**Background**

Our student research group tests navigation software under water and enters a yearly pool contest. We need an autonomous underwater vehicle that finds its way without satellite signals. We build one a year, for our own use, in a university workshop with outside suppliers.

**Goals**

- Move and turn in all six directions, including full rolls about the long axis. One failed thruster must not take away a direction.
- Reach 0.8 m/s ahead.
- Run for 15 minutes on a charge. Wet hands change the batteries in 5 minutes, without tools.
- See ahead and straight down with two cameras.
- A diver stops all thrust with one movement of the hand. Undoing it must not restart anything.
- Float up by itself when thrust stops.

**Constraints**

- Chlorinated pool water, IP 68, made for 10 m depth.
- Fits a crate of 1.1 x 0.7 x 0.6 m inside. At most 35 kg, for two people to lift.
- Stands unaided on a deck that slopes 5 degrees, and takes 5 g when set down hard.
- It carries units that we own:
  - velocity log, 102 x 229 x 71 mm, 1.9 kg, four M5 threads at 60 x 115 mm, looking down;
  - scanning sonar, 77 mm across and 83 mm high, with a clear view all round;
  - hydrophone block, 56 x 24 x 66 mm;
  - computer, 105 mm square and 65 mm high;
  - two cameras, 29 mm square and 53 mm long with lens.
- An Ethernet tether of 7.6 mm links it to the shore during tests.
- Everything except the owned units should cost no more than 8,000 US dollars.

# The design

**What 10 m, 35 kg and 0.8 m/s ask for**

Ten metres of water press with 0.098 MPa. At the mass limit, 5 g on landing puts 35 x 9.81 x 5 / 4 = 429 N on each of four feet. For drag I take the whole front, 0.56 x 0.45 m, as a solid plate: 0.5 x 1000 x 1.2 x 0.25 x 0.8² = 96 N.

The vehicle must weigh about what it displaces, so each litre of hull costs a kilogram.

**A round hull, split in the middle**

A flat-walled box is easy to pack. But a 165 mm wide panel of 6.35 mm acrylic sees about 0.6 x 0.098 x (165/6.35)² = 40 MPa; a tube of that diameter sees under 2 MPa. So the hull is round.

A 5 inch tube, 127 mm inside, leaves under 2 mm at the computer's corners. An 8 inch tube, 215.9 mm outside, adds 12 litres over 0.8 m of length and pushes the vehicle past 35 kg. I take 6 inch cast acrylic, 165.1 mm outside. It is clear, so the down camera needs no window of its own.

One long tube would bring eleven leads through an end plate that also has to open for the batteries. Instead, two tubes, 365.5 and 172.5 mm long, plug onto an aluminium mid cap. Leads, switches and depth sensor screw into its flats and stay there when either end is opened. An 80 x 144 mm hand hole on top reaches fuses and motor plugs.

**Sealing on stock that varies**

The tube's cast bore may be anything from 150.1 to 154.7 mm. Both ends are therefore bored to 155 mm. Over a groove floor of 149.4 mm this leaves 2.8 mm for a 3.53 mm cord, a squeeze of 21%. Each joint has two rings.

The thinnest cast wall is 5.2 mm. Taken as endlessly long, it buckles at about 3000/3.45 x (5.2/80)³ = 0.24 MPa, 2.4 times the load.

The front window is flat. A dome would need forming for a single piece; a disc is milled from stock sheet. From the thinnest sheet, 10.4 mm over a 136 mm opening, it sees 1.26 x 0.098 x (68/10.4)² = 5.3 MPa.

**Eight thrusters in two sets**

Six thrusters can drive six directions, but then each failure takes one away. Four level and four upright units leave three in either set, which still control that set's three directions.

The level units stand at 45 degrees. At 16 V, bought flooded units give 51 N forwards and, as an estimate, 41 N in reverse. Ahead that makes (2 x 51 + 2 x 41) x 0.707 = 130 N against 96 N.

The upright units stand 224 mm off the axis and roll the vehicle with 2 x (51 + 41) x 0.224 = 41 N m. The centre of buoyancy lies an estimated 20 mm above the centre of mass and resists with under 6 N m.

Each 76 mm propeller sits directly on its motor. At 490 rpm/V and 22 A the motor gives 0.0195 x 22 = 0.43 N m. At an estimated 3,800 rpm that is 171 W on the shaft; 51 N ideally takes 142 W from an open propeller with a 40 mm hub. Plastic sleeves and a collar, wetted by the pool, carry shaft and thrust. There is no gearbox and no shaft seal. Left- and right-handed propellers cancel the upright units' torques; ahead or sideways, the level units leave about 1.2 N m, which the upright ones must correct. The sonar's scan motor is sealed inside that unit.

**A frame that never squeezes the acrylic**

Four truss ribs of 10 mm 6061 plate carry four rails, 25.4 x 1.5 mm tube, and two 16 mm square keel bars. Solid side plates would be simpler, but they would block sideways motion.

Lifted at the brief's limit, an upper rail takes about 175 N in the middle of its 388 mm span: 175 x 388 / 4 / 636 = 27 MPa. The end caps have 0.5 mm of float between tube and end rib, so tightening the frame doesn't load the tubes. The end ribs also trap the caps.

Polycarbonate legs, 12 mm thick, bolt outside the keel bars. At 429 N they see about 14 MPa, or 28 MPa if only two feet land. They hold the sonar 39 mm off the floor. Foam aft, brass in the bow ends of the lower rails and steel trim plates of 34 g (in water) level the vehicle.

**Two packs and one stop handle**

Eight thrusters at 22 A draw 176 A, more than one 150 A pack gives. So each side has its own 14.8 V, 10 Ah pack, at 88 A. Software holds each side's mean to 30 A; with the electronics' share that lasts 10/31.7 h = 19 minutes. All eight at full thrust would empty the packs in under 7 minutes.

A handle on the mid cap holds a magnet over each of two reed switches. Pulling either end out opens both thruster rails and blocks the motor pulses. After it is put back, the computer must raise the enable signal anew. On the supply board the reed switches need a two-pin Micro-Fit plug that no other lead has. It isn't in the model yet: they share the sync lead's type, JST XH, so only some 70 mm of distance and the lead directions keep them apart, and a swap could bridge one reed switch.

**Racks, heat and leads**

Inside, an aluminium rack is screwed to each end of the mid cap and propped in the end cap by a printed guide. The speed controllers sit on a 10 mm aluminium bed. Its estimated 27 W reach the water through the bow rack ring and the cap, at about 0.9 K/W: about 24 K of warming.

Thruster leads run between the rails. The sonar and hydrophone leads are tied under the keel bars, clear of the propellers; the log's short lead goes straight to its gland.

**Making one a year**

At one vehicle a year, no tooling pays. The cap and end flanges are turned from tube and milled, the bezel turned and drilled. Ribs, straps and rack sheets are laser-cut, so their profiles cost little. Rails and bars are sawn stock. Thruster mounts, guides, battery dock and handle are printed in PA12, where pockets and curved seats add no set-ups. Both end flanges are alike. Thrusters, controllers, packs, the inertial unit, fittings and connectors are bought.

**Assembly and service**

1. Fit the cap's fittings and the mid ribs, then rails, keel bars, thrusters, log, hydrophones and legs.
2. Draw the leads bare through their glands and out of the hand hole, and fit their plugs.
3. Bolt in both wired racks, plug in the motors and close the cover.
4. Slide on the tubes, then end caps, side floats, end ribs and stern float. Add sonar and tether.
5. Slide in the packs, close the stern plate with eight thumb nuts, push in the stop handle, and check the seals by vacuum.

A battery change repeats step 5. Notches beside each tube take a plastic lever.

**Check against the brief**

The model below lacks the reed switches' own plug and the wider stance named at the end, and can't be released without them.

- Crate: met, 922 x 564 x 453 mm; the tether's loop stays below 510 mm.
- Mass: met on paper, an estimated 28 kg and about 0.6 kg of cables.
- 10 m, IP 68: stresses are low; sealing to be tested.
- Chlorinated water: not shown; stainless screws and trim plates bear on anodised aluminium, and a soak test must tell whether these joints need insulating.
- Six directions, rolls, one failed thruster: met on paper, with less thrust after a failure; one lost upright unit leaves 2 x 41 x 0.224 = 18 N m of roll against under 6 N m.
- 0.8 m/s: to be tested, with 130 N at 16 V against 96 N; the packs' nominal 14.8 V gives less.
- 15 minutes: to be tested; 19 on paper, from full packs at the 30 A limit, if drained flat. The vehicle surfaces at 14 V, and 31.7 x 0.25 = 7.9 Ah must come out before that.
- Battery change in 5 minutes: missed with step 5's vacuum check, which takes a pump and about ten minutes more. The change itself needs no tools; its time is to be tested. Question to the group: may that check be kept for the day's first closing, with the leak probes on watch after later changes?
- Cameras, owned units and tether: met, all have their places; the curved wall blurs the down view by an estimated 5 mm at 2 m.
- Sonar's clear view all round: missed; the legs stand in its beam astern, and each bow leg hides about 7 degrees. Question to the group: can the software skip these bearings, or must the sonar move on top, where the tether crosses its beam in tests?
- Diver's stop: the latch's sequence is worked out on paper only; to be tested, once the reed switches have their own plug.
- Floats up: about 1% lighter than its water; to be trimmed in the pool.
- 5 degree deck: met; it tips at an estimated 23 degrees.
- 5 g landing: to be tested.
- Cost: not costed; quotes must be added up against the 8,000 dollars before release. Stock tube, the flat window, shared flanges and the absence of tooling serve it.

Two weak spots must go:

- The reed switches share the sync lead's plug type. They must get the two-pin Micro-Fit plug.
- The feet stand only 184 mm apart, and about 86 N sideways at the tether ties tips the vehicle on a level deck, 68 N down a 5 degree slope. They must stand so wide that a pulled vehicle slides before it tips; a friction test on dry deck, which grips more than wet, gives the track, and the landing stress and the feet's distance from the upright thrusters' jets have to be worked out anew.

I accept these:
- The battery dock has no side play on its shelf.
- The stern plate's boss is as long as its seat is deep, so either boss or rim may land first.
- After a dead short, a soldered 7 A fuse needs an iron.

design.py (build123d, millimetres) builds the pieces and their assembly, and ends with product, the parts list, where each made piece names the folder of its shop programs. Its other words: bodies: what moves as one, the first standing still; joins: how the copies of a body hold; joints: a tree, each at 0 in the pose drawn; holds_by: the pair that keeps a setting, or hand, or load; stops: copies that meet at the end of a range; cables: drawn only; order: each copy with the way it comes from, and how far; show: about six seconds of the product at work; comes_out: pulls right out; yearly: how many are made in a year; spec: the ratings, loads, sizes and flows of such a product; drives: what moves each axis; balances: it walks, flies, swims or balances. Part 1 of 3:

FILE: design.py
"""Competition AUV: two clear hulls on a red mid cap, four truss ribs, four rails, two keel bars, eight thrusters.

The nose points to -y and port is +x. Heights are measured from the hull's axis.
"""
from math import cos, radians, sin, sqrt, tan

from build123d import *


# ---------------------------------------------------------------- threads and edges
TAP_DRILL = {3: 2.5, 4: 3.3, 5: 4.2, 6: 5.0, 10: 8.5}
PITCH = {3: 0.5, 4: 0.7, 5: 0.8, 6: 1.0, 10: 1.5}
CLEAR = {3: 3.4, 4: 4.5, 5: 5.5, 6: 6.6}
DRILL_PAST = 3  # pitches drilled beyond a blind thread
EDGE = 0.5  # lead-in of bores and seats

# ---------------------------------------------------------------- hull
TUBE_OD, TUBE_ID = 165.1, 152.4  # 6 inch cast acrylic tube, 1/4 inch wall; as cast, its bore is 150.1 to 154.7
LAND_D, LAND_L, LAND_MOUTH = 155, 30, (1.1, 4)  # both ends are bored for the seals, behind a 15 degree mouth
BOW_Y, STERN_Y = -508, 315  # outer faces of the end ribs
RIB_T = 10
SPIGOT_D, SPIGOT_L, HULL_FLOAT = 154.7, 24, 0.5  # each end cap floats, so the frame never presses on a tube
LEAD_L, LEAD_R = 3, 0.8  # 15 degree lead-in for the O-rings
HULL_RING, GROOVE_D, GROOVE_W = (148.82, 3.53), 149.4, 4.8  # O-ring AS568-257, squeezed 21%
GROOVES = (5, 13)  # from the tube's end
PRY_X, PRY_W = 78, 4  # two notches in each shoulder take the plastic lever that starts the tube off its seals

CAP_BORE, CAP_FLAT, CAP_WAIST = 137, 80, 92  # mid cap: bore, axis to each of eight flats, half their length
COLLAR_D, COLLAR_Y = 196, 100
SEAT_D, SEAT_Y = 172, 124
CAP_END = SEAT_Y + SPIGOT_L
RELIEF_D, RELIEF_Y = 152, (78, 118)  # lightens the bore beyond the ports
RIB_BOLT_R, RIB_BOLTS = 92, 8
RACK_BOLT_R, RACK_BOLT_COUNT, RACK_BOLT_DEPTH = 71.5, 6, 8
PORT = 10  # M10 x 1.5 penetrator ports
SIDE_PORT_Z, SIDE_PORT_Y = 14, (14, 42)
LOW_PORT_Z, SENSOR_PORT_Y, DEPTH_PORT_Y = -18, (-42, -14, 14), 42  # port side: sonar, velocity log, hydrophones; depth
COAMING_X, COAMING_R, COAMING_LEDGE = 53.5, 10, 1  # the top flat is left wider than the others, for the fuse cover
COAMING_Z = CAP_FLAT * sqrt(2) - COAMING_X - COAMING_LEDGE
SLOPE_X, SLOPE_Z = COAMING_X + COAMING_LEDGE / 2, COAMING_Z + COAMING_LEDGE / 2  # the sloping flat beside it runs out over the ledge
COVER_SIZE, COVER_T = (106, 172, 8), 4  # width, length, corner
COVER_BOLT_X, COVER_BOLT_STEP, COVER_ROW, COVER_END_BOLT = 48.5, 20, 6, (35, 81)
HAND_HOLE = (80, 144, 10)  # under the cover, straight above the fuses
COVER_SPIGOT, COVER_PLAY, COVER_TAP, COVER_GROOVE = 4, 0.2, 7, 3.5  # the O-ring lies so far outside the hand hole

FLANGE_BORE, FLANGE_D, FLANGE_L = 136, 180, 30
SHOULDER_D, SHOULDER_T = 190, 8
FLANGE_RELIEF_D, FLANGE_RELIEF_Z = 142, 12  # the bore behind the window seat takes the rack's guide
WINDOW_D, WINDOW_T, WINDOW_PLAY, WINDOW_SEAT_H = 152, 12, 0.4, 10  # as cast, the sheet is 10.4 to 13.6 thick
WINDOW_SEAT_D, WINDOW_BOSS_D = WINDOW_D + WINDOW_PLAY, FLANGE_BORE - 2 * WINDOW_PLAY
WINDOW_RIM_T = WINDOW_SEAT_H - 0.1  # milled to size, so the bezel lands on the flange whatever the sheet
FACE_RING, FACE_GROOVE_R, FACE_GROOVE_W, FACE_GROOVE_H = (140, 2.65), 71.8, 3.6, 2  # O-ring ISO 3601, squeezed 21 to 25%
BEZEL_T, BEZEL_BOLT_R, BEZEL_BOLTS, BEZEL_TAP, BEZEL_CLOCK = 6, 83, 8, 12, -12
# Vent and valve stand outside the packs' pull tabs and the buffer inside them, so the stern plate seats in all eight positions
VENT_X, PLATE_POCKET = 57, (130, 7)
STUD_L, STUD_IN = 30, 11  # the stern plate opens for each change of packs, by thumb nuts on bonded studs
BOW_TUBE_L = -BOW_Y - RIB_T - SHOULDER_T - SEAT_Y - HULL_FLOAT
STERN_TUBE_L = STERN_Y - RIB_T - SHOULDER_T - SEAT_Y - HULL_FLOAT

# ---------------------------------------------------------------- frame
RING_R, STRUT, OPENING_R, RIB_PLAY = 102, 10, 4, 0.25
RAIL_X, RAIL_Z, NODE_R = 142, 42, 21
RAIL_D, RAIL_WALL = 25.4, 1.5  # 1 inch drawn tube
PLUG_HEAD, PLUG_L, PLUG_D, PLUG_TAP = 3, 26, 22, 16
PILOT_D, PILOT_L = 20, RIB_T - 0.5  # short of the rib's face, so the cap clamps the rib
TRIM_L = 155  # fixed brass in the bow end of the lower rails levels the vehicle
TRIM_Y, TRIM_PLATES = (-377, 226), (5, 1)  # a bow and a stern stack on each keel bar set buoyancy, pitch and roll at the pool
TRIM_PLATE, TRIM_BOLT, TRIM_SCREW_L = (80, 4), 20, 50  # 34 g each in water; the screws take none to six
RAIL_CAP_D, RAIL_CAP_T, RAIL_CAP_RECESS = 28, 10, (12, 4)
KEEL_X, KEEL_Z, KEEL_NODE_R = 78, -87, 18
KEEL, KEEL_PLAY, KEEL_TAP = 16, 0.5, 16  # square bar
KEEL_L = STERN_Y - BOW_Y - 2 * RIB_T
RAIL_L = KEEL_L - 2 * PLUG_HEAD
FORK_X = 98  # where a rib's two diagonals meet its ring
WEB_ANGLE = -36  # below this line a rib is solid between ring and keel
CHIN_X, CHIN_Z, CHIN_R = 45, -108, 12  # a hole in each corner takes a cable tie
CHIN_BOLT = (25, -110)
TOP_TAPS = ((72, 80), (92, 74))  # in the upper struts, for the stern float and the tether clip

LEG_T, LEG_LEAN, LEG_Y, LEG_BOLT = 12, 19, (-314, 165), 12  # on the keel bars' outer faces: a track of 184
LEG_HEAD, LEG_TIP, LEG_L = 46, 18, 164
TOE_L, TOE_R, FOOT_H, FOOT_T, FOOT_BOLT_L, FOOT_PLAY = 168, 13, 45, LEG_T + 5, 148, 0.6
AXIS_Z = -KEEL_Z + TOE_L * cos(radians(LEG_LEAN)) + TOE_R  # the hull's axis above the floor

# ---------------------------------------------------------------- thrusters
VECTOR_X, VECTOR_OUT, VECTOR_ANGLE = 230, 3, 45  # level units: out from the axis, beyond the end ribs, toe-in
HEAVE_X, HEAVE_IN = 224, 115  # upright units: out from the axis, inside the end ribs
DUCT_L, PAD_X, PAD_PITCH, PAD_TAP = 45, 52, 19, 7  # four M3 holes at 19 mm, the thruster's standard pad
HUB_R, SHAFT_D, PROP_R, PROP_PITCH, LEAD_Z = 20, 5, 38, 94, 33
MOUNT_W, MOUNT_R, MOUNT_PLAY, MOUNT_WEB, MOUNT_GRIP = 30, 18, 0.4, (10, HEAVE_X - PAD_X - RAIL_X), 7
PINCH_X, PINCH_LUG, SLIT, NUT_POCKET = 20.5, 8, 2, (7.2, 4)  # the pocket holds an ISO 10511 M4 nut
VECTOR_PAD = (VECTOR_X - PAD_X * cos(radians(VECTOR_ANGLE)) - RAIL_X, PAD_X * sin(radians(VECTOR_ANGLE)) - VECTOR_OUT)

# ---------------------------------------------------------------- outside sensors and fittings
SONAR_Y, SONAR_TOP, SONAR_BOLT = -492, -137, (16, 19)
SONAR_NECK_D, SONAR_D, SONAR_STACK = 65, 77, (41, 17, 25)
BRACKET_D, BRACKET_FOOT, BRACKET_POST = 68, 8, (64, 10, 39)
LOG_SIZE, LOG_Y, LOG_BOLT_X, LOG_GLAND = (102, 229, 71), 135, 30, (22, -32)  # velocity log, its underside
LOG_STRAP_Y, LOG_STRAP_W, LOG_STRAP_T = (50, 165), 20, 12
POD_X, POD_Y, POD_SIZE, POD_BOLTS, POD_LUG = -94, 270, (66, 34, 100), (262, 278), 10
POD_ROOF, PRINT_GAP = 9, 0.3
ARRAY_SIZE, ARRAY_Z, ARRAY_BOLT, ARRAY_RIM = (56, 24, 66), -62, 15, 5
FLOAT_Y = (SEAT_Y + 2, STERN_Y - RIB_T - SHOULDER_T - 2)  # between the shoulders of mid cap and end flange
FLOAT_IN, FLOAT_STEP, FLOAT_OUT, FLOAT_RIDGE = 28, 93, 137, (66, 70)  # across
FLOAT_UNDER, FLOAT_WING, FLOAT_TOP, FLOAT_RELIEF = 63, 97, 133, 28  # heights
BAR, FLOAT_BAR_X, BAR_TAP, GLUE_GAP = 10, 112, 12, 0.1
FLOAT_BAR_L = STERN_Y - COLLAR_Y - 2 * RIB_T
SLAB_W, SLAB_Z, SLAB_T, SLAB_EYE = 204, (58, 161), 40, (76, 134, 9)
SLAB_ARCH_R = 98  # clears the thumb nuts
SLEEVE_D, SLEEVE_HOLE = 8, 8.5  # the screws clamp on sleeves, not on the foam
STOP_Y, STOP_D, STOP_X, STOP_PULL = 68, 13, 112, 40
SOCKET_D, SOCKET_L, SOCKET_T, SOCKET_BOLT_Y, SOCKET_TAP, SOCKET_FLOOR = 23, 17, 5, 30, 9, 8
SOCKET_MOUTH = (17, 3)  # a cone above the short bore
STOP_HEAD, STOP_NECK_D, STOP_NECK = 5.6, 10, (7, 10, 14)  # a short head on a neck tilts freely in the bore
STOP_PLAY, STOP_CORD, MAGNET = 0.7, 2, (8, 4)
COUPLING_AT, COUPLING_D, COUPLING_L = (-92, 78, 90), 28, 98
CLIP_T, CLIP_Z, CLIP_WALL = 10, (96, 114), 3
TETHER_D, TIE_Y, TIE_W, TIE_T = 7.6, (10, -36), 4.8, 1.2
SMALL_TIE_W, SENSOR_LEAD_D, PLUG_TIE_Z = 3.6, 4.5, 28
CHIN_LEAD, HANGER_LEAD, HANGER_Y = (-514, -128), (-92, -128), (-455, -425)  # the sonar's lead: y, z under the chin; x, z in its two hangers
LEAD_TIE_Y = {-1: (-225, -165, 5, 132), 1: (-65, -6)}  # sonar and hydrophone leads on the starboard and port keel bars
TIED_Z, DIP_Z = KEEL_Z - (KEEL + SENSOR_LEAD_D) / 2, -111  # a lead against a keel bar, and under a rib or strap
PENETRATOR_H, BULKHEAD_H, TETHER_PLUG_H = 20, 8, 50

# ---------------------------------------------------------------- racks
RING_OD, RING_ID, RING_T, SHEET = 152, 130, 5, 3
LIMBER_W, LIMBER_Z = 12, -64  # a notch in each ring lets bilge water through
BEAM_X, BEAM_Z = 39, -48
DECK_W = 2 * BEAM_X + BAR
DECK_Z = BEAM_Z + BAR / 2 + SHEET
RACK_Y = CAP_END + RING_T
BOW_BEAM_L, STERN_BEAM_L, BEAM_BOLT = 296, 108, 25
GUIDE_D, GUIDE_T, GUIDE_NOTCH, DRIVER_NOTCH = 149.6, 6, 5, 7  # passes the smallest cast bore
SKIRT_D, SKIRT_BORE, SKIRT_IN = FLANGE_RELIEF_D - 0.8, 132, 12  # each guide's skirt reaches so far into its end flange
GUIDE_RING, SKIRT_GROOVE_D = (136, 2.65), 136.9  # O-ring ISO 3601 in silicone grease, squeezed 4%: it seals nothing, props the rack's end and slides lightly
LEAK_SIZE, LEAK_TIP_Z, LEAK_BOLT_Z = (10, 18, 4), -74, -60  # a probe at the foot of each guide, 2 above the tube's floor
STANDOFF_L, STANDOFF_D, BOARD_T, BOARD_INSET = 10, 4.2, 1.6, 5
BOARD_Z = DECK_Z - SHEET + STANDOFF_L
BOARDS = {"Stop board": (41, 112, 41), "Interface board": (-43, 54, 84), "Supply board": (-233, 80, 84)}  # middle, length, width
STOP_BOARD_X = 22.5  # one ahead of each pack
ESC_SIZE, ESC_X, ESC_Y = (17, 35, 8), (30, 10), (-92, -129)
MOTOR_PLUG, MOTOR_SOCKET, MOTOR_PLUG_IN = (8, 20, 14), (3, -6), 6  # MR60; its place on the controller
BED_W, BED_L, BED_BOLT_X, BED_LAP, BED_RAMP = 80, 90, 18.5, 14, 3
SHELF_START, COUNTERSINK_D = BED_L - CAP_END - BED_LAP, 9
BATTERY_SIZE, BATTERY_Y, BATTERY_PLAY = (43, 160, 66), 235, 1.5
BATTERY_NOSE, BATTERY_NOSE_Z, BATTERY_PIN = (30, 16, 14), 12, 8  # two 8 mm bullet contacts and two signal pins
CUSHION_L, CUSHION_T = 145, 2
BATTERY_Z, BATTERY_FACE = DECK_Z + CUSHION_T, BATTERY_Y - BATTERY_SIZE[1] / 2
DOCK_L, DOCK_WALL, DOCK_WEB, DOCK_END, DOCK_FLARE, DOCK_BOLT = 135, 3, 2, 8, (2, 10), 36
DOCK_LUG = (8, 10, 6)  # two on the dock's roof back the stern guide while the end flange is pushed over its ring
BATTERY_X = (DOCK_WEB + BATTERY_PLAY + BATTERY_SIZE[0]) / 2
DOCK_X = DOCK_WEB / 2 + BATTERY_PLAY + BATTERY_SIZE[0] + DOCK_WALL
DOCK_TOP = BATTERY_Z + BATTERY_SIZE[2] + BATTERY_PLAY + DOCK_WALL
INLET_SIZE, INLET_FLANGE, INLET_BOLT = (34, 24, 18), (34, 3, 36), 14
SCREW_PILOT = 2.3  # for the 2.9 tapping screws in printed pieces
BUFFER_D, BUFFER_T = 46, 12  # foam in the middle of the stern plate, squeezed 25%, keeps the packs docked
COMPUTER, COMPUTER_Y, COMPUTER_BOLT, COMPUTER_PORT_STEP = 105, -364, (25, 42), 14
LEAD_PLUG, LEAD_TONGUE, PLUG_GRIP = (12, 8, 24), (8.4, 2.6, 6.5), 0.05
IMU_SIZE, IMU_Y, IMU_BOLT = (32, 28, 13), -433, 12  # far from the motor currents
CAMERA, CAMERA_L, LENS_L, CAMERA_BOLT, USB_HOLE = 29, 30, 23, 10, 18
BRIDGE_H, BRIDGE_T, BRIDGE_W = 27, 4, 28
# The down camera sees 35 degrees fore and aft past legs, sonar and log. With a 4 mm lens at f/4, the curved wall blurs 5 mm at 2 m.
DOWN_CAMERA_Y = -RACK_Y - BEAM_BOLT

# Sockets on the boards, from each board's middle
ESC_OUT_X, ESC_OUT_Y, BATTERY_IN_Y, WIRE_HOLE = (15, 5, -5, -15), -38, 34, 6.2
STOP_SOCKETS = {"control": (-6, -51), "electronics": (6, -51)}
PWM_X, PWM_Y, PWM_STEP = 19, -13, 5
INTERFACE_SOCKETS = {"leak": (-37, 12), "supply": (37, 2), "usb": (0, -28)}
THERMISTOR_SOCKET, CONTROL_SOCKET, FEED_SOCKET = (27, 22), (8, 22), (35, 0)  # one each side; the feeds are on the supply board
SUPPLY_SOCKETS = {"switch": (35, -14), "computer": (18, -34), "data": (-20, -34), "sync": (4, -34),
                  "leak": (-28, 35), "interface": (7, 35), "depth": (26, 35)}
REED_SOCKETS = ((-19, 35), (-10, 35))
SENSOR_SOCKETS = ((18, 26), (0, 26), (-18, 26))


# ================================================================ features used throughout
def mirrored(x, y):
    return [(-x, y), (x, y)]


def corners(x, y):
    return [(a * x, b * y) for b in (-1, 1) for a in (-1, 1)]


def circle_of(radius, count, start=0):
    return [(radius * cos(radians(start + 360 * k / count)), radius * sin(radians(start + 360 * k / count))) for k in range(count)]


def outline(points, plane=Plane.XZ):
    """A closed polygon as a sketch; on Plane.XZ the points are (radius, height) of a turned piece."""
    with BuildSketch(plane) as sketch:
        with BuildLine():
            Polyline(*points, close=True)
        make_face()
    return sketch.sketch


def post(d, low, high, mode=Mode.ADD):
    """A cylinder along z at the current locations."""
    with Locations((0, 0, (low + high) / 2)):
        Cylinder(d / 2, high - low, mode=mode)


def block(x, y, z, mode=Mode.ADD):
    """A box between the given limits."""
    with Locations(tuple(sum(span) / 2 for span in (x, y, z))):
        Box(*(abs(b - a) for a, b in (x, y, z)), mode=mode)


def tapped(size, depth):
    """A blind thread down from the current locations, with its deeper core hole."""
    post(size, -depth, 0, Mode.SUBTRACT)
    post(TAP_DRILL[size], -depth - DRILL_PAST * PITCH[size], 0, Mode.SUBTRACT)


def facing(origin, z_dir, x_dir=None):
    return Plane(origin, z_dir=z_dir, x_dir=x_dir or ((0, 1, 0) if z_dir[0] else (1, 0, 0))).location


def spigot(shoulder):
    """Outline of a tube spigot from its end to its shoulder, the end being the higher."""
    r, end = SPIGOT_D / 2, shoulder + SPIGOT_L
    return [(r - LEAD_R, end), (r, end - LEAD_L), (r, shoulder)]


def nut_pocket(mouth):
    """A pinch nut's hexagon, up z from its mouth at the current locations; its flats face x."""
    with BuildSketch(Plane.XY.offset(mouth)) as hexagon:
        RegularPolygon(NUT_POCKET[0] / 2, 6, major_radius=False, rotation=30)
    add(Solid.extrude(hexagon.face().moved(Pos(0, 0, mouth)), (0, 0, NUT_POCKET[1])), mode=Mode.SUBTRACT)


def seal_groove(start):
    return [(GROOVE_D / 2, start), (SPIGOT_D, start), (SPIGOT_D, start + GROOVE_W), (GROOVE_D / 2, start + GROOVE_W)]


# ================================================================ hull
CAP_OUTSIDE = [*spigot(SEAT_Y), (SEAT_D / 2 - 1, SEAT_Y), (SEAT_D / 2, SEAT_Y - 1), (SEAT_D / 2, COLLAR_Y),
               (COLLAR_D / 2 - EDGE, COLLAR_Y), (COLLAR_D / 2, COLLAR_Y - EDGE)]
CAP_INSIDE = [(CAP_BORE / 2 + EDGE, CAP_END), (CAP_BORE / 2, CAP_END - EDGE)]
CAP_RELIEF = [(CAP_BORE / 2, RELIEF_Y[1]), (RELIEF_D / 2, RELIEF_Y[1]), (RELIEF_D / 2, RELIEF_Y[0]), (CAP_BORE / 2, RELIEF_Y[0])]
SIDE_PORTS = sorted((side, end * y) for side in (-1, 1) for end in (-1, 1) for y in SIDE_PORT_Y)
CAP_PORTS = [*[((side * CAP_FLAT, y, SIDE_PORT_Z), (side, 0, 0)) for side, y in SIDE_PORTS],
             *[((CAP_FLAT, y, LOW_PORT_Z), (1, 0, 0)) for y in (*SENSOR_PORT_Y, DEPTH_PORT_Y)],
             ((CAP_FLAT, STOP_Y, LOW_PORT_Z), (1, 0, 0)),  # power switch
             *[((-CAP_FLAT, y, z), (-1, 0, 0)) for y, z in mirrored(STOP_Y, LOW_PORT_Z)]]  # reed switches
PORT_DEPTH = 21
RACK_BOLTS = circle_of(RACK_BOLT_R, RACK_BOLT_COUNT)
COVER_BOLTS = [spot for k in range(COVER_ROW) for spot in mirrored(COVER_BOLT_X, COVER_BOLT_STEP * (k - (COVER_ROW - 1) / 2))] + corners(*COVER_END_BOLT)


def hand_hole(grown=0, height=0):
    """The hand hole's outline, grown by so much all round."""
    width, length, corner = HAND_HOLE
    with BuildSketch(Plane.XY.offset(height)) as sketch:
        RectangleRounded(width + 2 * grown, length + 2 * grown, corner + grown)
    return sketch.sketch


def make_mid_cap():
    half = (CAP_INSIDE + CAP_RELIEF)[::-1] + CAP_OUTSIDE
    with BuildPart() as cap:
        revolve(outline(half + [(r, -y) for r, y in half[::-1]], Plane.XY), Axis.Y)
        for start in GROOVES:
            for y in (SEAT_Y + start, -SEAT_Y - start - GROOVE_W):
                revolve(outline(seal_groove(y), Plane.XY), Axis.Y, mode=Mode.SUBTRACT)
        with BuildSketch(Plane.XZ):
            Circle(COLLAR_D)
            RegularPolygon(CAP_FLAT, 8, major_radius=False, rotation=22.5, mode=Mode.SUBTRACT)
            Rectangle(2 * CAP_FLAT, CAP_FLAT, align=(Align.CENTER, Align.MIN), mode=Mode.SUBTRACT)
        extrude(amount=CAP_WAIST, both=True, mode=Mode.SUBTRACT)
        for side in (-1, 1):
            for x, z, lean in ((COAMING_X, COAMING_Z, 0), (SLOPE_X, SLOPE_Z, 1)):  # the coaming's wall, then the sloping flat
                with BuildSketch(Plane((side * x, 0, z), x_dir=(side, 0, -lean), z_dir=(side * lean, 0, 1))):
                    RectangleRounded(CAP_FLAT, 2 * CAP_WAIST, COAMING_R, align=(Align.MIN, Align.CENTER))
                extrude(amount=CAP_FLAT, mode=Mode.SUBTRACT)
        extrude(hand_hole(), CAP_FLAT, mode=Mode.SUBTRACT)
        chamfer(cap.faces().filter_by(Plane.XY).sort_by(Axis.Z)[-1].inner_wires()[0].edges(), EDGE)
        groove = hand_hole(COVER_GROOVE + FACE_GROOVE_W / 2, CAP_FLAT) - hand_hole(COVER_GROOVE - FACE_GROOVE_W / 2, CAP_FLAT)
        extrude(groove, FACE_GROOVE_H, dir=(0, 0, -1), mode=Mode.SUBTRACT)
        with Locations(*[(x, y, CAP_FLAT) for x, y in COVER_BOLTS]):
            tapped(3, COVER_TAP)
        for side, end in corners(1, 1):
            block((side * PRY_X, side * SEAT_D), (end * (SEAT_Y - PRY_W), end * SEAT_Y), (-SEAT_D, SEAT_D), Mode.SUBTRACT)
        for end in (-1, 1):
            with Locations(*[facing((x, end * COLLAR_Y, z), (0, end, 0)) for x, z in circle_of(RIB_BOLT_R, RIB_BOLTS)]):
                post(5, CAP_WAIST - COLLAR_Y, 0, Mode.SUBTRACT)
            with Locations(*[facing((x, end * CAP_END, z), (0, end, 0)) for x, z in RACK_BOLTS]):
                tapped(3, RACK_BOLT_DEPTH)
        with Locations(*[facing(*port) for port in CAP_PORTS]):
            post(PORT, -PORT_DEPTH, 0, Mode.SUBTRACT)
        with Locations(*[facing((-CAP_FLAT, y, z), (-1, 0, 0)) for y, z in mirrored(SOCKET_BOLT_Y, LOW_PORT_Z)]):
            tapped(4, SOCKET_TAP)
    return cap.part


def make_fuse_cover():
    """Carries the tether's bulkhead; its spigot locates it in the hand hole, either way round."""
    with BuildPart() as cover:
        with BuildSketch():
            RectangleRounded(*COVER_SIZE)
        extrude(amount=COVER_T)
        extrude(hand_hole(-COVER_PLAY), -COVER_SPIGOT)
        chamfer(cover.edges().group_by(Axis.Z)[0] + cover.edges().group_by(Axis.Z)[-1], EDGE)
        Hole(PORT / 2)
        with Locations(*COVER_BOLTS):
            Hole(CLEAR[3] / 2)
    return cover.part


TUBE_END = [(LAND_D / 2 + LAND_MOUTH[0], 0), (LAND_D / 2, LAND_MOUTH[1]), (LAND_D / 2, LAND_L), (TUBE_ID / 2, LAND_L + LEAD_L)]


def hull_tube(length):
    half = [(TUBE_OD / 2, 0), *TUBE_END]
    with BuildPart() as tube:
        revolve(outline(half + [(r, length - z) for r, z in half[::-1]]), Axis.Z)
    return tube.part


def make_bow_tube():
    return hull_tube(BOW_TUBE_L)


def make_stern_tube():
    return hull_tube(STERN_TUBE_L)


WINDOW_Z = FLANGE_L - WINDOW_SEAT_H
FLANGE_SPIGOT = [*[(r, -z) for r, z in spigot(0)], (SHOULDER_D / 2 - EDGE, 0), (SHOULDER_D / 2, EDGE)]
FLANGE_NOSE = [(FLANGE_D / 2 - 1, FLANGE_L), (FLANGE_D / 2, FLANGE_L - 1), (FLANGE_D / 2, SHOULDER_T),
               (SHOULDER_D / 2 - EDGE, SHOULDER_T), (SHOULDER_D / 2, SHOULDER_T - EDGE)]
FLANGE_SEAT = [(WINDOW_SEAT_D / 2 + EDGE, FLANGE_L), (WINDOW_SEAT_D / 2, FLANGE_L - EDGE), (WINDOW_SEAT_D / 2, WINDOW_Z), (FLANGE_BORE / 2, WINDOW_Z)]
FLANGE_MOUTH = [(FLANGE_RELIEF_D / 2 + 1, -SPIGOT_L), (FLANGE_RELIEF_D / 2, LEAD_L - SPIGOT_L), (FLANGE_RELIEF_D / 2, FLANGE_RELIEF_Z), (FLANGE_BORE / 2, FLANGE_RELIEF_Z)]


def make_end_flange():
    with BuildPart() as flange:
        revolve(outline(FLANGE_SPIGOT + FLANGE_NOSE[::-1] + FLANGE_SEAT + FLANGE_MOUTH[::-1]), Axis.Z)
        for start in GROOVES:
            revolve(outline(seal_groove(-start - GROOVE_W)), Axis.Z, mode=Mode.SUBTRACT)
        with BuildSketch(Plane.XY.offset(WINDOW_Z)):
            Circle(FACE_GROOVE_R + FACE_GROOVE_W / 2)
            Circle(FACE_GROOVE_R - FACE_GROOVE_W / 2, mode=Mode.SUBTRACT)
        extrude(amount=-FACE_GROOVE_H, mode=Mode.SUBTRACT)
        for side in (-1, 1):
            block((side * PRY_X, side * SHOULDER_D), (-SHOULDER_D, SHOULDER_D), (0, PRY_W), Mode.SUBTRACT)
        with Locations((0, 0, FLANGE_L)), PolarLocations(BEZEL_BOLT_R, BEZEL_BOLTS):
            tapped(4, BEZEL_TAP)
    return flange.part


def make_window():
    with BuildPart() as window:
        post(WINDOW_D, 0, WINDOW_RIM_T)
        post(WINDOW_BOSS_D, WINDOW_RIM_T, WINDOW_T)
        chamfer(window.edges().group_by(Axis.Z)[0], EDGE)
    return window.part


BEZEL_OUTSIDE = [(FLANGE_D / 2 - 1.5, BEZEL_T), (FLANGE_D / 2, BEZEL_T - 1.5), (FLANGE_D / 2, 0)]
BEZEL_INSIDE = [(FLANGE_BORE / 2 + 3, BEZEL_T), (FLANGE_BORE / 2, BEZEL_T - 3), (FLANGE_BORE / 2, 0)]


def make_bezel():
    with BuildPart() as bezel:
        revolve(outline(BEZEL_OUTSIDE + BEZEL_INSIDE[::-1]), Axis.Z)
        with PolarLocations(BEZEL_BOLT_R, BEZEL_BOLTS):
            Hole(CLEAR[4] / 2)
    return bezel.part


STERN_BOSS = [(WINDOW_D / 2 - EDGE, -WINDOW_SEAT_H), (WINDOW_D / 2, EDGE - WINDOW_SEAT_H), (WINDOW_D / 2, 0), (FLANGE_D / 2, 0)]


def make_stern_plate():
    with BuildPart() as plate:
        revolve(outline([(0, BEZEL_T), *BEZEL_OUTSIDE, *STERN_BOSS[-2::-1], (0, -WINDOW_SEAT_H)]), Axis.Z)
        post(PLATE_POCKET[0], -WINDOW_SEAT_H, PLATE_POCKET[1] - WINDOW_SEAT_H, Mode.SUBTRACT)
        with PolarLocations(BEZEL_BOLT_R, BEZEL_BOLTS):
            Hole(CLEAR[4] / 2)
        with Locations(*mirrored(VENT_X, 0)):
            Hole(PORT / 2)
    return plate.part


# ================================================================ frame
RAILS = corners(RAIL_X, RAIL_Z)
KEELS = mirrored(KEEL_X, KEEL_Z)
FLOAT_BARS = mirrored(FLOAT_BAR_X, FLOAT_UNDER + BAR / 2)
CHIN_HOLES = mirrored(*CHIN_BOLT) + mirrored(CHIN_X, CHIN_Z)
RIB_TAPS = [spot for tap in TOP_TAPS for spot in mirrored(*tap)]


def wrapped(discs):
    """The outline that a band takes round discs (x, y, r), listed anticlockwise."""
    spans = []
    for (ax, ay, ar), (bx, by, br) in zip(discs, discs[1:] + discs[:1]):
        along = Vector(bx - ax, by - ay)
        lean = (ar - br) / along.length
        out = along.normalized() * lean + Vector(along.Y, -along.X).normalized() * sqrt(1 - lean ** 2)
        spans.append((Vector(ax, ay) + out * ar, Vector(bx, by) + out * br))
    with BuildSketch() as sketch:
        with BuildLine():
            for (a, b), (c, _) in zip(spans, spans[1:] + spans[:1]):
                Line(a, b)
                TangentArc(b, c, tangent=b - a)
        make_face()
    return sketch.sketch


def truss(chin):
    """A rib's outline with its three openings a side."""
    port = [(KEEL_X, KEEL_Z, KEEL_NODE_R), (RAIL_X, -RAIL_Z, NODE_R), (RAIL_X, RAIL_Z, NODE_R)]
    if chin:
        port.insert(0, (CHIN_X, CHIN_Z, CHIN_R))
    discs = [*port, (0, 0, RING_R), *[(-x, y, r) for x, y, r in port[::-1]]]
    outer, inner = wrapped(discs), wrapped([(x, y, r - STRUT) for x, y, r in discs])
    sector = outline([(0, 0), (0, 2 * RING_R), (2 * RAIL_X, 2 * RING_R), (2 * RAIL_X, 2 * RAIL_X * tan(radians(WEB_ANGLE)))], Plane.XY)
    with BuildSketch() as openings:
        add(inner)
        add(sector, mode=Mode.INTERSECT)
        Circle(RING_R, mode=Mode.SUBTRACT)
        for z in (-RAIL_Z, RAIL_Z):
            with Locations((RAIL_X, z)):
                Circle(NODE_R, mode=Mode.SUBTRACT)
            SlotCenterPoint(((FORK_X + RAIL_X) / 2, z / 2), (RAIL_X, z), STRUT, mode=Mode.SUBTRACT)
    with BuildSketch() as sketch:
        add(outer)
        for face in openings.faces():
            rounded = Face(face.outer_wire().offset_2d(-OPENING_R).offset_2d(OPENING_R))
            add([rounded, rounded.mirror(Plane.YZ)], mode=Mode.SUBTRACT)
    return sketch.sketch


def bored(d):
    """A rib's through bore at the current locations, with a lead-in on the underside."""
    Hole(d / 2)
    Cone(d / 2 + EDGE, d / 2, EDGE, align=(Align.CENTER, Align.CENTER, Align.MIN), mode=Mode.SUBTRACT)


def rib_holes(bore, rail_bore):
    bored(bore + RIB_PLAY)
    with Locations(*RAILS):
        bored(rail_bore + RIB_PLAY)
    with Locations(*FLOAT_BARS):
        Hole(CLEAR[4] / 2)
    with Locations(*RIB_TAPS):
        Hole(4 / 2)


def make_end_rib():
    with BuildPart() as rib:
        extrude(truss(chin=True), RIB_T, dir=(0, 0, 1))
        rib_holes(FLANGE_D, PILOT_D)
        with Locations(*KEELS):
            Hole(CLEAR[6] / 2)
        with Locations(*CHIN_HOLES):
            Hole(CLEAR[5] / 2)
    return rib.part


def make_mid_rib():
    with BuildPart() as rib:
        extrude(truss(chin=False), RIB_T, dir=(0, 0, 1))
        rib_holes(SEAT_D, RAIL_D)
        with PolarLocations(RIB_BOLT_R, RIB_BOLTS):
            Hole(CLEAR[5] / 2)
        with BuildSketch(), Locations(*KEELS):
            RectangleRounded(KEEL + KEEL_PLAY, KEEL + KEEL_PLAY, EDGE)
        extrude(amount=RIB_T, mode=Mode.SUBTRACT)
    return rib.part


def make_rail():
    with BuildPart() as rail:
        post(RAIL_D, 0, RAIL_L)
        Hole(RAIL_D / 2 - RAIL_WALL)
    return rail.part


PLUG_OUTSIDE = [(PLUG_D / 2 - 1, -PLUG_L), (PLUG_D / 2, 1 - PLUG_L), (PLUG_D / 2, -PLUG_HEAD), (RAIL_D / 2, -PLUG_HEAD)]
PLUG_PILOT = [(PILOT_D / 2 - 1, PILOT_L), (PILOT_D / 2, PILOT_L - 1), (PILOT_D / 2, 0), (RAIL_D / 2, 0)]


def make_rail_plug():
    with BuildPart() as plug:
        revolve(outline([(0, -PLUG_L), *PLUG_OUTSIDE, *PLUG_PILOT[::-1], (0, PILOT_L)]), Axis.Z)
        with Locations((0, 0, PILOT_L)):
            tapped(6, PLUG_TAP)
    return plug.part


def make_trim_weight():
    with BuildPart() as weight:
        post(PLUG_D, 0, TRIM_L)
    return weight.part


def make_trim_plate():
    with BuildPart() as plate:
        with BuildSketch():
            RectangleRounded(TRIM_PLATE[0], KEEL, 3)
        extrude(amount=TRIM_PLATE[1])
        with Locations(*mirrored(TRIM_BOLT, 0)):
            Hole(CLEAR[5] / 2)
    return plate.part


RAIL_CAP_OUTSIDE = [(RAIL_CAP_D / 2 - 2, RAIL_CAP_T), (RAIL_CAP_D / 2, RAIL_CAP_T - 2), (RAIL_CAP_D / 2, 0)]


def make_rail_cap():
    with BuildPart() as cap:
        revolve(outline([(0, RAIL_CAP_T), *RAIL_CAP_OUTSIDE, (0, 0)]), Axis.Z)
        with Locations((0, 0, RAIL_CAP_T)):
            CounterBoreHole(CLEAR[6] / 2, RAIL_CAP_RECESS[0] / 2, RAIL_CAP_RECESS[1])
    return cap.part


def square_bar(side, length, size, depth):
    """A bar along y from 0, tapped at both ends."""
    block((-side / 2, side / 2), (0, length), (-side / 2, side / 2))
    with Locations(facing((0, 0, 0), (0, -1, 0)), facing((0, length, 0), (0, 1, 0))):
        tapped(size, depth)


KEEL_START = BOW_Y + RIB_T
LEG_BOLTS = [y + side * LEG_BOLT for y in LEG_Y for side in (-1, 1)]
TRIM_BOLTS = [y + side * TRIM_BOLT for y in TRIM_Y for side in (-1, 1)]


def make_keel_bar():
    with BuildPart() as bar:
        square_bar(KEEL, KEEL_L, 6, KEEL_TAP)
        with Locations(*[facing((0, y - KEEL_START, 0), (1, 0, 0)) for y in LEG_BOLTS + TRIM_BOLTS]):
            Hole(CLEAR[5] / 2)
        with Locations(*[facing((0, y - KEEL_START, 0), (1, 0, 0)) for y in POD_BOLTS], *[Pos(0, y - KEEL_START, 0) for y in LOG_STRAP_Y]):
            Hole(5 / 2)
    return bar.part


def make_float_bar():
    with BuildPart() as bar:
        square_bar(BAR, FLOAT_BAR_L, 4, BAR_TAP)
    return bar.part


def down_leg(length, across=0):
    """A point on a leg, so far down its leaning axis and so far across it."""
    return Vector(across, -length).rotate(Axis.Z, LEG_LEAN)


def make_leg():
    knee = TOE_L - FOOT_H
    with BuildPart() as leg:
        with BuildSketch() as side:
            with BuildLine():
                Polyline((-LEG_HEAD / 2, KEEL / 2 + 1), (-LEG_HEAD / 2, -KEEL), down_leg(65, -12), down_leg(knee, -LEG_TIP / 2), down_leg(LEG_L, -LEG_TIP / 2),
                         down_leg(LEG_L, LEG_TIP / 2), down_leg(knee, LEG_TIP / 2), down_leg(65, 12), (LEG_HEAD / 2, -KEEL), (LEG_HEAD / 2, KEEL / 2 + 1), close=True)
            make_face()
            fillet(side.vertices().group_by(Axis.Y)[-1], 5)
            SlotCenterPoint(down_leg(34, -2), down_leg(44, -1), 9, mode=Mode.SUBTRACT)
            with Locations(*mirrored(LEG_BOLT, 0)):
                Circle(CLEAR[5] / 2, mode=Mode.SUBTRACT)
            with Locations(down_leg(FOOT_BOLT_L)):
                Circle(CLEAR[4] / 2, mode=Mode.SUBTRACT)
        extrude(amount=LEG_T / 2, both=True)
    return leg.part


def make_foot():
    """Built about the middle of its round toe; the leg runs up y."""
    top = FOOT_H - TOE_R
    with BuildPart() as foot:
        with BuildSketch():
            with BuildLine():
                Polyline((-TOE_R, 0), (1 - TOE_R, top), (TOE_R - 1, top), (TOE_R, 0))
                ThreePointArc((TOE_R, 0), (0, -TOE_R), (-TOE_R, 0))
            make_face()
        extrude(amount=FOOT_T / 2, both=True)
        chamfer(foot.edges().group_by(Axis.Z)[0] + foot.edges().group_by(Axis.Z)[-1], 1)
        w, t = (LEG_TIP + FOOT_PLAY) / 2, (LEG_T + FOOT_PLAY) / 2
        block((-w, w), (TOE_L - LEG_L, top), (-t, t), Mode.SUBTRACT)
        with Locations((0, TOE_L - FOOT_BOLT_L)):
            Hole(CLEAR[4] / 2)
    return foot.part


PINCH_SEAT = RAIL_Z + SLIT / 2 + PINCH_LUG  # under a pinch screw's head
PINCH_BACK = RAIL_Z - SLIT / 2 - PINCH_LUG  # where its nut goes in


def rail_clamp():
    """Two slit collars on the rails, joined by a web on the outer side; the rails run along y."""
    with BuildSketch(Plane.XZ) as sketch:
        with BuildLine():
            Polyline((MOUNT_WEB[0], -RAIL_Z), (MOUNT_R, -RAIL_Z - 3), (MOUNT_WEB[1], -MOUNT_R), (MOUNT_WEB[1], MOUNT_R), (MOUNT_R, RAIL_Z + 3), (MOUNT_WEB[0], RAIL_Z), close=True)
        make_face()
        for side in (-1, 1):
            with Locations((0, side * RAIL_Z)):
                Circle(MOUNT_R + 0.5)
                with Locations((-PINCH_X + 2, 0)):
                    RectangleRounded(18, PINCH_SEAT - PINCH_BACK, 2)
                    Rectangle(20, SLIT, mode=Mode.SUBTRACT)
                Circle((RAIL_D + MOUNT_PLAY) / 2, mode=Mode.SUBTRACT)
    return sketch.sketch


def clamp_holes(pad):
    """Pinch screws, their nuts, and the thruster's four screws behind the pad's face."""
    for side in (-1, 1):
        with Locations(facing((-PINCH_X, 0, 0), (0, 0, side))):
            post(CLEAR[4], PINCH_BACK, PINCH_SEAT, Mode.SUBTRACT)
            nut_pocket(PINCH_BACK)
    with Locations(pad), Locations(*corners(PAD_PITCH / 2, PAD_PITCH / 2)):
        post(CLEAR[3], -MOUNT_GRIP, 0, Mode.SUBTRACT)
        post(6.5, -50, -MOUNT_GRIP, Mode.SUBTRACT)


HEAVE_PAD = facing((MOUNT_WEB[1], 0, 0), (1, 0, 0), (0, 0, 1))
VECTOR_AXIS = Vector(sin(radians(VECTOR_ANGLE)), cos(radians(VECTOR_ANGLE)), 0)
VECTOR_FACE = facing((VECTOR_PAD[0], 0, 0), (VECTOR_AXIS.Y, -VECTOR_AXIS.X, 0), VECTOR_AXIS)


def make_heave_mount():
    with BuildPart() as mount:
        extrude(rail_clamp(), MOUNT_W / 2, both=True)
        clamp_holes(HEAVE_PAD)
    return mount.part


def make_vector_mount():
    half, slope = MOUNT_W / 2, tan(radians(VECTOR_ANGLE))
    with BuildPart() as mount:
        extrude(rail_clamp(), half, both=True)
        arm = [(MOUNT_WEB[1], -half), (VECTOR_PAD[0] - half * slope, -half), (VECTOR_PAD[0] + (half - 3) * slope, half - 3), (VECTOR_PAD[0] + (half - 6) * slope, half), (MOUNT_WEB[1], half)]
        extrude(outline(arm, Plane.XY), MOUNT_R, both=True)
        clamp_holes(VECTOR_FACE)
    return mount.part


POST_Y = BOW_Y + RIB_T - SONAR_Y  # the face that lies on the bow rib


def make_sonar_bracket():
    w, t, h = BRACKET_POST
    with BuildPart() as bracket:
        post(BRACKET_D, 0, BRACKET_FOOT)
        block((-w / 2, w / 2), (POST_Y, POST_Y + t), (BRACKET_FOOT, h))
        with Locations(*corners(*SONAR_BOLT)):
            Hole(CLEAR[3] / 2)
        with Locations(*[facing((x, 0, z - SONAR_TOP), (0, -1, 0)) for x, z in mirrored(*CHIN_BOLT)]):
            Hole(5 / 2)
    return bracket.part


def make_log_strap():
    with BuildPart() as strap:
        with BuildSketch():
            RectangleRounded(2 * KEEL_X + KEEL - 1, LOG_STRAP_W, 5)
        extrude(amount=LOG_STRAP_T)
        with Locations(*mirrored(KEEL_X, 0), *mirrored(LOG_BOLT_X, 0)):
            Hole(CLEAR[5] / 2)
    return strap.part


POD_LUG_X = -KEEL_X - KEEL / 2 - POD_X


def make_hydrophone_pod():
    """Hangs under the starboard keel bar, open toward the bow."""
    (w, d, h), (aw, ad, ah) = POD_SIZE, ARRAY_SIZE
    with BuildPart() as pod:
        block((-w / 2, w / 2), (0, d), (-h, 0))
        fillet(pod.edges().filter_by(Axis.Y), 3)
        block((POD_LUG_X - POD_LUG, POD_LUG_X), (POD_BOLTS[0] - POD_Y - 7, d), (0, KEEL))
        block((-aw / 2 - PRINT_GAP, aw / 2 + PRINT_GAP), (0, ad), (ARRAY_Z - ah / 2 - PRINT_GAP, ARRAY_Z + ah / 2 + PRINT_GAP), Mode.SUBTRACT)
        block((4 - w / 2, w / 2 - 4), (4, d), (ARRAY_Z + ah / 2 + 4, -POD_ROOF), Mode.SUBTRACT)  # flooded hollow
        with Locations(*[facing((POD_LUG_X, y - POD_Y, KEEL / 2), (1, 0, 0)) for y in POD_BOLTS]):
            Hole(CLEAR[5] / 2)
        with Locations(facing((0, d, ARRAY_Z), (0, 1, 0))):
            post(8, ad - d, 0, Mode.SUBTRACT)
            with Locations(*mirrored(ARRAY_BOLT, 0)):
                post(CLEAR[3], ad - d, 0, Mode.SUBTRACT)
    return pod.part


FLOAT_L = FLOAT_Y[1] - FLOAT_Y[0]
FLOAT_SLOT = (FLOAT_BAR_X - BAR / 2 - GLUE_GAP, FLOAT_BAR_X + BAR / 2 + GLUE_GAP, FLOAT_UNDER + BAR)


def make_side_float():
    """Closed-cell buoyancy foam; all its slopes lie at 45 degrees."""
    section = [(FLOAT_IN + FLOAT_RELIEF, FLOAT_UNDER), (FLOAT_OUT, FLOAT_UNDER), (FLOAT_OUT, FLOAT_WING), (FLOAT_STEP, FLOAT_WING),
               (FLOAT_STEP, FLOAT_TOP - FLOAT_STEP + FLOAT_RIDGE[1]), (FLOAT_RIDGE[1], FLOAT_TOP), (FLOAT_RIDGE[0], FLOAT_TOP),
               (FLOAT_IN, FLOAT_TOP - FLOAT_RIDGE[0] + FLOAT_IN), (FLOAT_IN, FLOAT_UNDER + FLOAT_RELIEF)]
    with BuildPart() as foam:
        extrude(outline(section), FLOAT_L / 2, both=True)
        block(FLOAT_SLOT[:2], (-FLOAT_L, FLOAT_L), (FLOAT_UNDER, FLOAT_SLOT[2]), Mode.SUBTRACT)
    return foam.part


def make_stern_float():
    with BuildPart() as foam:
        with BuildSketch():
            with Locations((0, sum(SLAB_Z) / 2)):
                RectangleRounded(SLAB_W, SLAB_Z[1] - SLAB_Z[0], 8)
            Circle(SLAB_ARCH_R, mode=Mode.SUBTRACT)
        extrude(amount=SLAB_T)
        with Locations(*mirrored(*SLAB_EYE[:2])):
            Hole(SLAB_EYE[2] / 2)
        with Locations(*mirrored(*TOP_TAPS[0])):
            Hole(SLEEVE_HOLE / 2)
    return foam.part


def make_stop_socket():
    """Lies on the mid cap's starboard flat; z points outboard and x along the hull."""
    with BuildPart() as socket:
        with BuildSketch():
            SlotCenterToCenter(2 * STOP_Y, SOCKET_D - 5)
        extrude(amount=SOCKET_T)
        with Locations(*mirrored(STOP_Y, 0)):
            post(SOCKET_D, 0, SOCKET_L)
            post(STOP_D + STOP_PLAY, SOCKET_FLOOR, SOCKET_L, Mode.SUBTRACT)
            post(19, 0, SOCKET_FLOOR - 1.5, Mode.SUBTRACT)  # room for the reed switch's head
            Hole(3)
            with Locations((0, 0, SOCKET_L - SOCKET_MOUTH[1] / 2)):
                Cone((STOP_D + STOP_PLAY) / 2, SOCKET_MOUTH[0] / 2, SOCKET_MOUTH[1], mode=Mode.SUBTRACT)
        with Locations(*mirrored(SOCKET_BOLT_Y, 0)):
            Hole(CLEAR[4] / 2)
    return socket.part


STOP_GROOVE_D = STOP_D + STOP_PLAY - 1.6 * STOP_CORD

def make_stop_handle():
    """The diver pulls it out by any point; as soon as either magnet leaves its reed switch, the thrusters stop."""
    height, knee = STOP_X - CAP_FLAT - SOCKET_FLOOR, 8
    with BuildPart() as handle:
        with BuildLine(Plane.XZ):
            FilletPolyline((-STOP_Y, 0), (-STOP_Y, height), (STOP_Y, height), (STOP_Y, 0), radius=knee)
        with BuildSketch(), Locations((-STOP_Y, 0)):
            Circle(STOP_D / 2)
        sweep()
        chamfer(handle.edges().filter_by(GeomType.CIRCLE).group_by(Axis.Z)[0], EDGE)
        with BuildSketch(Plane.XY.offset(STOP_HEAD / 2)), Locations(*mirrored(STOP_Y, 0)):
            Circle(STOP_D)
            Circle(STOP_GROOVE_D / 2, mode=Mode.SUBTRACT)
        extrude(amount=0.68 * STOP_CORD, both=True, mode=Mode.SUBTRACT)
        neck = [(STOP_D / 2, STOP_HEAD), (STOP_NECK_D / 2, STOP_NECK[0]), (STOP_NECK_D / 2, STOP_NECK[1]), (STOP_D / 2, STOP_NECK[2]), (STOP_D, STOP_NECK[1])]
        for x in (-STOP_Y, STOP_Y):
            revolve(outline([(x + r, z) for r, z in neck]), Axis((x, 0, 0), (0, 0, 1)), mode=Mode.SUBTRACT)
        with Locations(*mirrored(STOP_Y, 0)):
            post(MAGNET[0] + PRINT_GAP, 0, MAGNET[1], Mode.SUBTRACT)
    return handle.part


CLIP_PINCH, CLIP_LUG = COUPLING_D / 2 + CLIP_WALL + 4.5, SLIT / 2 + PINCH_LUG


def make_tether_clip():
    """A slit collar on a plate, built about the coupling's axis."""
    x0, y0, _ = COUPLING_AT
    face = COLLAR_Y - y0
    with BuildPart() as clip:
        with BuildSketch(Plane.XZ.offset(-face)):
            with BuildLine():
                Polyline((-10, 66), (8, 70), (27, 78), (27, 86), (10, CLIP_Z[1]), (-10, CLIP_Z[1]), close=True)
            make_face()
        extrude(amount=CLIP_T)
        post(COUPLING_D + 2 * CLIP_WALL, *CLIP_Z)
        block((-CLIP_PINCH - 6, 0), (-CLIP_LUG, CLIP_LUG), CLIP_Z)
        block((-CLIP_PINCH - 6, 0), (-SLIT / 2, SLIT / 2), CLIP_Z, Mode.SUBTRACT)
        post(COUPLING_D + MOUNT_PLAY, COUPLING_AT[2] - 10, CLIP_Z[1], Mode.SUBTRACT)
        with Locations(facing((-CLIP_PINCH, 0, sum(CLIP_Z) / 2), (0, -1, 0))):
            post(CLEAR[4], -CLIP_LUG, CLIP_LUG, Mode.SUBTRACT)
            nut_pocket(-CLIP_LUG)
        with Locations(*[facing((-x - x0, face, z), (0, 1, 0)) for x, z in TOP_TAPS]):
            Hole(CLEAR[4] / 2)
    return clip.part


# ================================================================ racks
BEAMS = mirrored(BEAM_X, BEAM_Z)
BED_BOLTS = mirrored(BED_BOLT_X, BEAM_Z)
DOCK_BOLTS = (DOCK_BOLT, STERN_BEAM_L - DOCK_BOLT)  # along a stern beam


def make_rack_ring():
    with BuildPart() as ring:
        with BuildSketch() as opening:
            Circle(RING_ID / 2)
            with Locations((0, DECK_Z - SHEET)):
                Rectangle(RING_OD, RING_OD, align=(Align.CENTER, Align.MAX), mode=Mode.SUBTRACT)
            fillet(opening.vertices().group_by(Axis.Y)[0], 1)
        post(RING_OD, 0, RING_T)
        extrude(amount=RING_T, mode=Mode.SUBTRACT)
        with BuildSketch():
            SlotCenterPoint((0, -RING_OD / 2), (0, LIMBER_Z - LIMBER_W / 2), LIMBER_W)
        extrude(amount=RING_T, mode=Mode.SUBTRACT)
        with Locations(*RACK_BOLTS):
            Hole(CLEAR[3] / 2)
        with Locations(*BED_BOLTS):
            Hole(CLEAR[4] / 2)
        with Locations(*[facing((x, y, 0), (0, 0, -1)) for x, y in BEAMS]):
            CounterSinkHole(CLEAR[4] / 2, COUNTERSINK_D / 2, counter_sink_angle=90)
    return ring.part


def rack_beam(length, side_bolts=()):
    with BuildPart() as beam:
        square_bar(BAR, length, 4, BAR_TAP)
        with Locations((0, BEAM_BOLT), (0, length - BEAM_BOLT), *[facing((0, y, 0), (1, 0, 0)) for y in side_bolts]):
            Hole(4 / 2)
    return beam.part


def make_bow_beam():
    return rack_beam(BOW_BEAM_L)


def make_stern_beam():
    return rack_beam(STERN_BEAM_L, DOCK_BOLTS)


BOW_GUIDE_L, STERN_GUIDE_L = (y - RIB_T - SHOULDER_T - SPIGOT_L + SKIRT_IN - RACK_Y - beam for y, beam in ((-BOW_Y, BOW_BEAM_L), (STERN_Y, STERN_BEAM_L)))


def guide_cup(length):
    """A bulkhead whose skirt bears in the end flange's turned bore, notched for the driver that reaches the rack's screws, and for bilge water."""
    r = SKIRT_D / 2
    revolve(outline([(0, 0), (GUIDE_D / 2, 0), (GUIDE_D / 2, GUIDE_T - 1), (GUIDE_D / 2 - 1, GUIDE_T), (r, GUIDE_T), (r, length - LEAD_L), (r - 1.5, length),
                     (SKIRT_BORE / 2, length), (SKIRT_BORE / 2, GUIDE_T), (0, GUIDE_T)]), Axis.Z)
    low, high = (length - SKIRT_IN / 2 + way * FACE_GROOVE_W / 2 for way in (-1, 1))
    revolve(outline([(SKIRT_GROOVE_D / 2, low), (SKIRT_D, low), (SKIRT_D, high), (SKIRT_GROOVE_D / 2, high)]), Axis.Z, mode=Mode.SUBTRACT)
    with BuildSketch() as notches:
        with PolarLocations(RACK_BOLT_R + DRIVER_NOTCH / 2, RACK_BOLT_COUNT):
            SlotCenterToCenter(DRIVER_NOTCH, DRIVER_NOTCH)
    extrude(notches.sketch, length, mode=Mode.SUBTRACT)
    with Locations((0, -GUIDE_D / 2)):
        post(2 * GUIDE_NOTCH, 0, GUIDE_T, Mode.SUBTRACT)
    block((-GUIDE_NOTCH, GUIDE_NOTCH), (-GUIDE_D, 0), (GUIDE_T, length - SKIRT_IN), Mode.SUBTRACT)
    with Locations(*BEAMS):
        Hole(CLEAR[4] / 2)
    with Locations((0, LEAK_BOLT_Z)):
        Hole(SCREW_PILOT / 2)


def make_bow_guide():
    with BuildPart() as guide:
        guide_cup(BOW_GUIDE_L)
        with BuildSketch():
            with Locations(*mirrored(41, 2)):
                RectangleRounded(32, 50, 8)
            with Locations((0, 41), (0, -41)):
                RectangleRounded(50, 24, 6)
            Circle(USB_HOLE / 2)
        extrude(amount=GUIDE_T, mode=Mode.SUBTRACT)
        with Locations(*corners(CAMERA_BOLT, CAMERA_BOLT)):
            Hole(CLEAR[3] / 2)
    return guide.part


def make_stern_guide():
    """The shelf and the battery dock pass through."""
    low = DECK_Z - SHEET - 0.5
    with BuildPart() as guide:
        guide_cup(STERN_GUIDE_L)
        with BuildSketch(), Locations((0, low)):
            RectangleRounded(2 * (DOCK_X + 1), DOCK_TOP + 1 - low, 3.5, align=(Align.CENTER, Align.MIN))
        extrude(amount=GUIDE_T, mode=Mode.SUBTRACT)
    return guide.part


def board_bolts(name, across=0, along=None):
    middle, length, width = BOARDS[name]
    return [(x + across, y + (middle if along is None else along)) for x, y in corners(width / 2 - BOARD_INSET, length / 2 - BOARD_INSET)]


def deck_bolts(end, beam_length):
    return [(x, end * (RACK_Y + y)) for y in (BEAM_BOLT, beam_length - BEAM_BOLT) for x in (-BEAM_X, BEAM_X)]


SHELF_STANDOFFS = board_bolts("Stop board", -STOP_BOARD_X) + board_bolts("Stop board", STOP_BOARD_X) + board_bolts("Interface board")
DECK_STANDOFFS = board_bolts("Supply board")
COMPUTER_BOLTS = [(x, y + COMPUTER_Y) for x, y in corners(*COMPUTER_BOLT)]
IMU_BOLTS = mirrored(IMU_BOLT, IMU_Y)


def make_shelf():
    """Carries the batteries aft, and reaches into the mid cap with three boards; its tip lies on the controller bed, free to slide."""
    with BuildPart() as shelf:
        with BuildSketch(), Locations((0, SHELF_START)):
            RectangleRounded(DECK_W, BATTERY_FACE + CUSHION_L - SHELF_START, 3, align=(Align.CENTER, Align.MIN))
        extrude(amount=SHEET)
        with Locations(*SHELF_STANDOFFS):
            Hole(STANDOFF_D / 2)
        with Locations(*[(x, y, SHEET) for x, y in deck_bolts(1, STERN_BEAM_L)]):
            CounterSinkHole(CLEAR[4] / 2, COUNTERSINK_D / 2, counter_sink_angle=90)
    return shelf.part


def make_controller_bed():
    """Holds the speed controllers in the mid cap's bow mouth, where fingers reach their plugs.

    Its milled end is screwed to the bow rack ring on the bench, over thermal paste: about 0.9 K/W through ring and cap to the water.
    Nothing else places it. As it goes in, the ramp at its other end picks up the shelf's tip.
    """
    with BuildPart() as bed:
        block((-BED_W / 2, BED_W / 2), (-CAP_END, BED_L - CAP_END), (-BAR / 2, BAR / 2))
        chamfer(bed.edges().group_by(Axis.Y)[-1].sort_by(Axis.Z)[-1], BED_RAMP)
        with Locations(*[facing((x, -CAP_END, 0), (0, -1, 0)) for x, _ in BED_BOLTS]):
            tapped(4, BAR_TAP)
    return bed.part


def make_battery_dock():
    """Two tunnels with flared mouths lead the packs onto their inlets; the end wall stops them. y runs from that wall."""
    inside, roof, (flare, flare_l) = DOCK_X - DOCK_WALL, DOCK_TOP - DOCK_WALL, DOCK_FLARE
    bolts = [RACK_Y + y - BATTERY_FACE for y in DOCK_BOLTS]
    (lug_w, lug_l, lug_h), lug_face = DOCK_LUG, RACK_Y + STERN_BEAM_L - BATTERY_FACE - PRINT_GAP
    with BuildPart() as dock:
        block((-DOCK_X, DOCK_X), (-DOCK_WALL, DOCK_L), (DECK_Z, DOCK_TOP))
        fillet(dock.edges().filter_by(Axis.Y).group_by(Axis.Z)[-1], 1)
        block((-DOCK_X, DOCK_X), (-DOCK_END, 0), (BATTERY_NOSE_Z - INLET_FLANGE[2] / 2, BATTERY_NOSE_Z + INLET_FLANGE[2] / 2))
        for side in (-1, 1):
            tunnel = [(DOCK_WEB / 2, 0), (inside, 0), (inside, DOCK_L - flare_l), (inside + flare, DOCK_L), (DOCK_WEB / 4, DOCK_L), (DOCK_WEB / 2, DOCK_L - flare_l)]
            extrude(outline([(side * x, y) for x, y in tunnel], Plane.XY.offset(DECK_Z)), roof - DECK_Z, dir=(0, 0, 1), mode=Mode.SUBTRACT)
            block((side * DECK_W / 2, side * DOCK_X), (bolts[0] - BAR, bolts[1] + BAR), (BEAM_Z - BAR / 2, DECK_Z + 1))
            block((side * (inside - lug_w), side * inside), (lug_face - lug_l, lug_face), (DOCK_TOP, DOCK_TOP + lug_h))
        extrude(outline([(DOCK_L - flare_l, roof), (DOCK_L, roof - flare_l), (DOCK_L, roof + flare)], Plane.YZ), inside, both=True, mode=Mode.SUBTRACT)
        block((-DECK_W / 2, DECK_W / 2), (0, DOCK_L), (DECK_Z, BATTERY_Z + PRINT_GAP), Mode.SUBTRACT)
        with BuildSketch(Plane.YZ), Locations((DOCK_L / 2 - 3, (BATTERY_Z + roof) / 2)), GridLocations(56, 0, 2, 1):
            RectangleRounded(44, 40, 12)
        extrude(amount=DOCK_X, both=True, mode=Mode.SUBTRACT)
        with BuildSketch(Plane.XY.offset(roof)), Locations(*mirrored(BATTERY_X, DOCK_L / 2 - 3)):
            SlotOverall(100, 26, rotation=90)
        extrude(amount=DOCK_WALL, mode=Mode.SUBTRACT)
        with Locations(*[(x, 0, z) for x, z in mirrored(BATTERY_X, BATTERY_NOSE_Z)]):
            Box(INLET_SIZE[0] + 2 * PRINT_GAP, 2 * DOCK_END, INLET_SIZE[2] + 2 * PRINT_GAP, mode=Mode.SUBTRACT)
            with Locations(*[facing((0, 0, z), (0, 1, 0)) for z in (-INLET_BOLT, INLET_BOLT)]):
                post(SCREW_PILOT, -DOCK_END, 0, Mode.SUBTRACT)
        with Locations(*[facing((0, y, BEAM_Z), (1, 0, 0)) for y in bolts]):
            Hole(CLEAR[4] / 2)
    return dock.part


def make_battery_cushion():
    with BuildPart() as pad:
        with BuildSketch():
            RectangleRounded(DECK_W - 1, CUSHION_L, 3)
        extrude(amount=CUSHION_T)
    return pad.part


def make_battery_buffer():
    with BuildPart() as pad:
        post(BUFFER_D, 0, BUFFER_T)
    return pad.part


def make_deck():
    with BuildPart() as deck:
        with BuildSketch():
            with Locations((0, -RACK_Y - BOW_BEAM_L / 2)):
                RectangleRounded(DECK_W, BOW_BEAM_L - 2, 3)
            with Locations((0, DOWN_CAMERA_Y)):
                RectangleRounded(CAMERA + 3, CAMERA + 3, 2, mode=Mode.SUBTRACT)
            with Locations((0, COMPUTER_Y)):
                RectangleRounded(44, 60, 8, mode=Mode.SUBTRACT)
        extrude(amount=SHEET)
        with Locations(*DECK_STANDOFFS):
            Hole(STANDOFF_D / 2)
        with Locations(*deck_bolts(-1, BOW_BEAM_L)):
            Hole(CLEAR[4] / 2)
        with Locations(*COMPUTER_BOLTS, *IMU_BOLTS):
            Hole(CLEAR[3] / 2)
    return deck.part
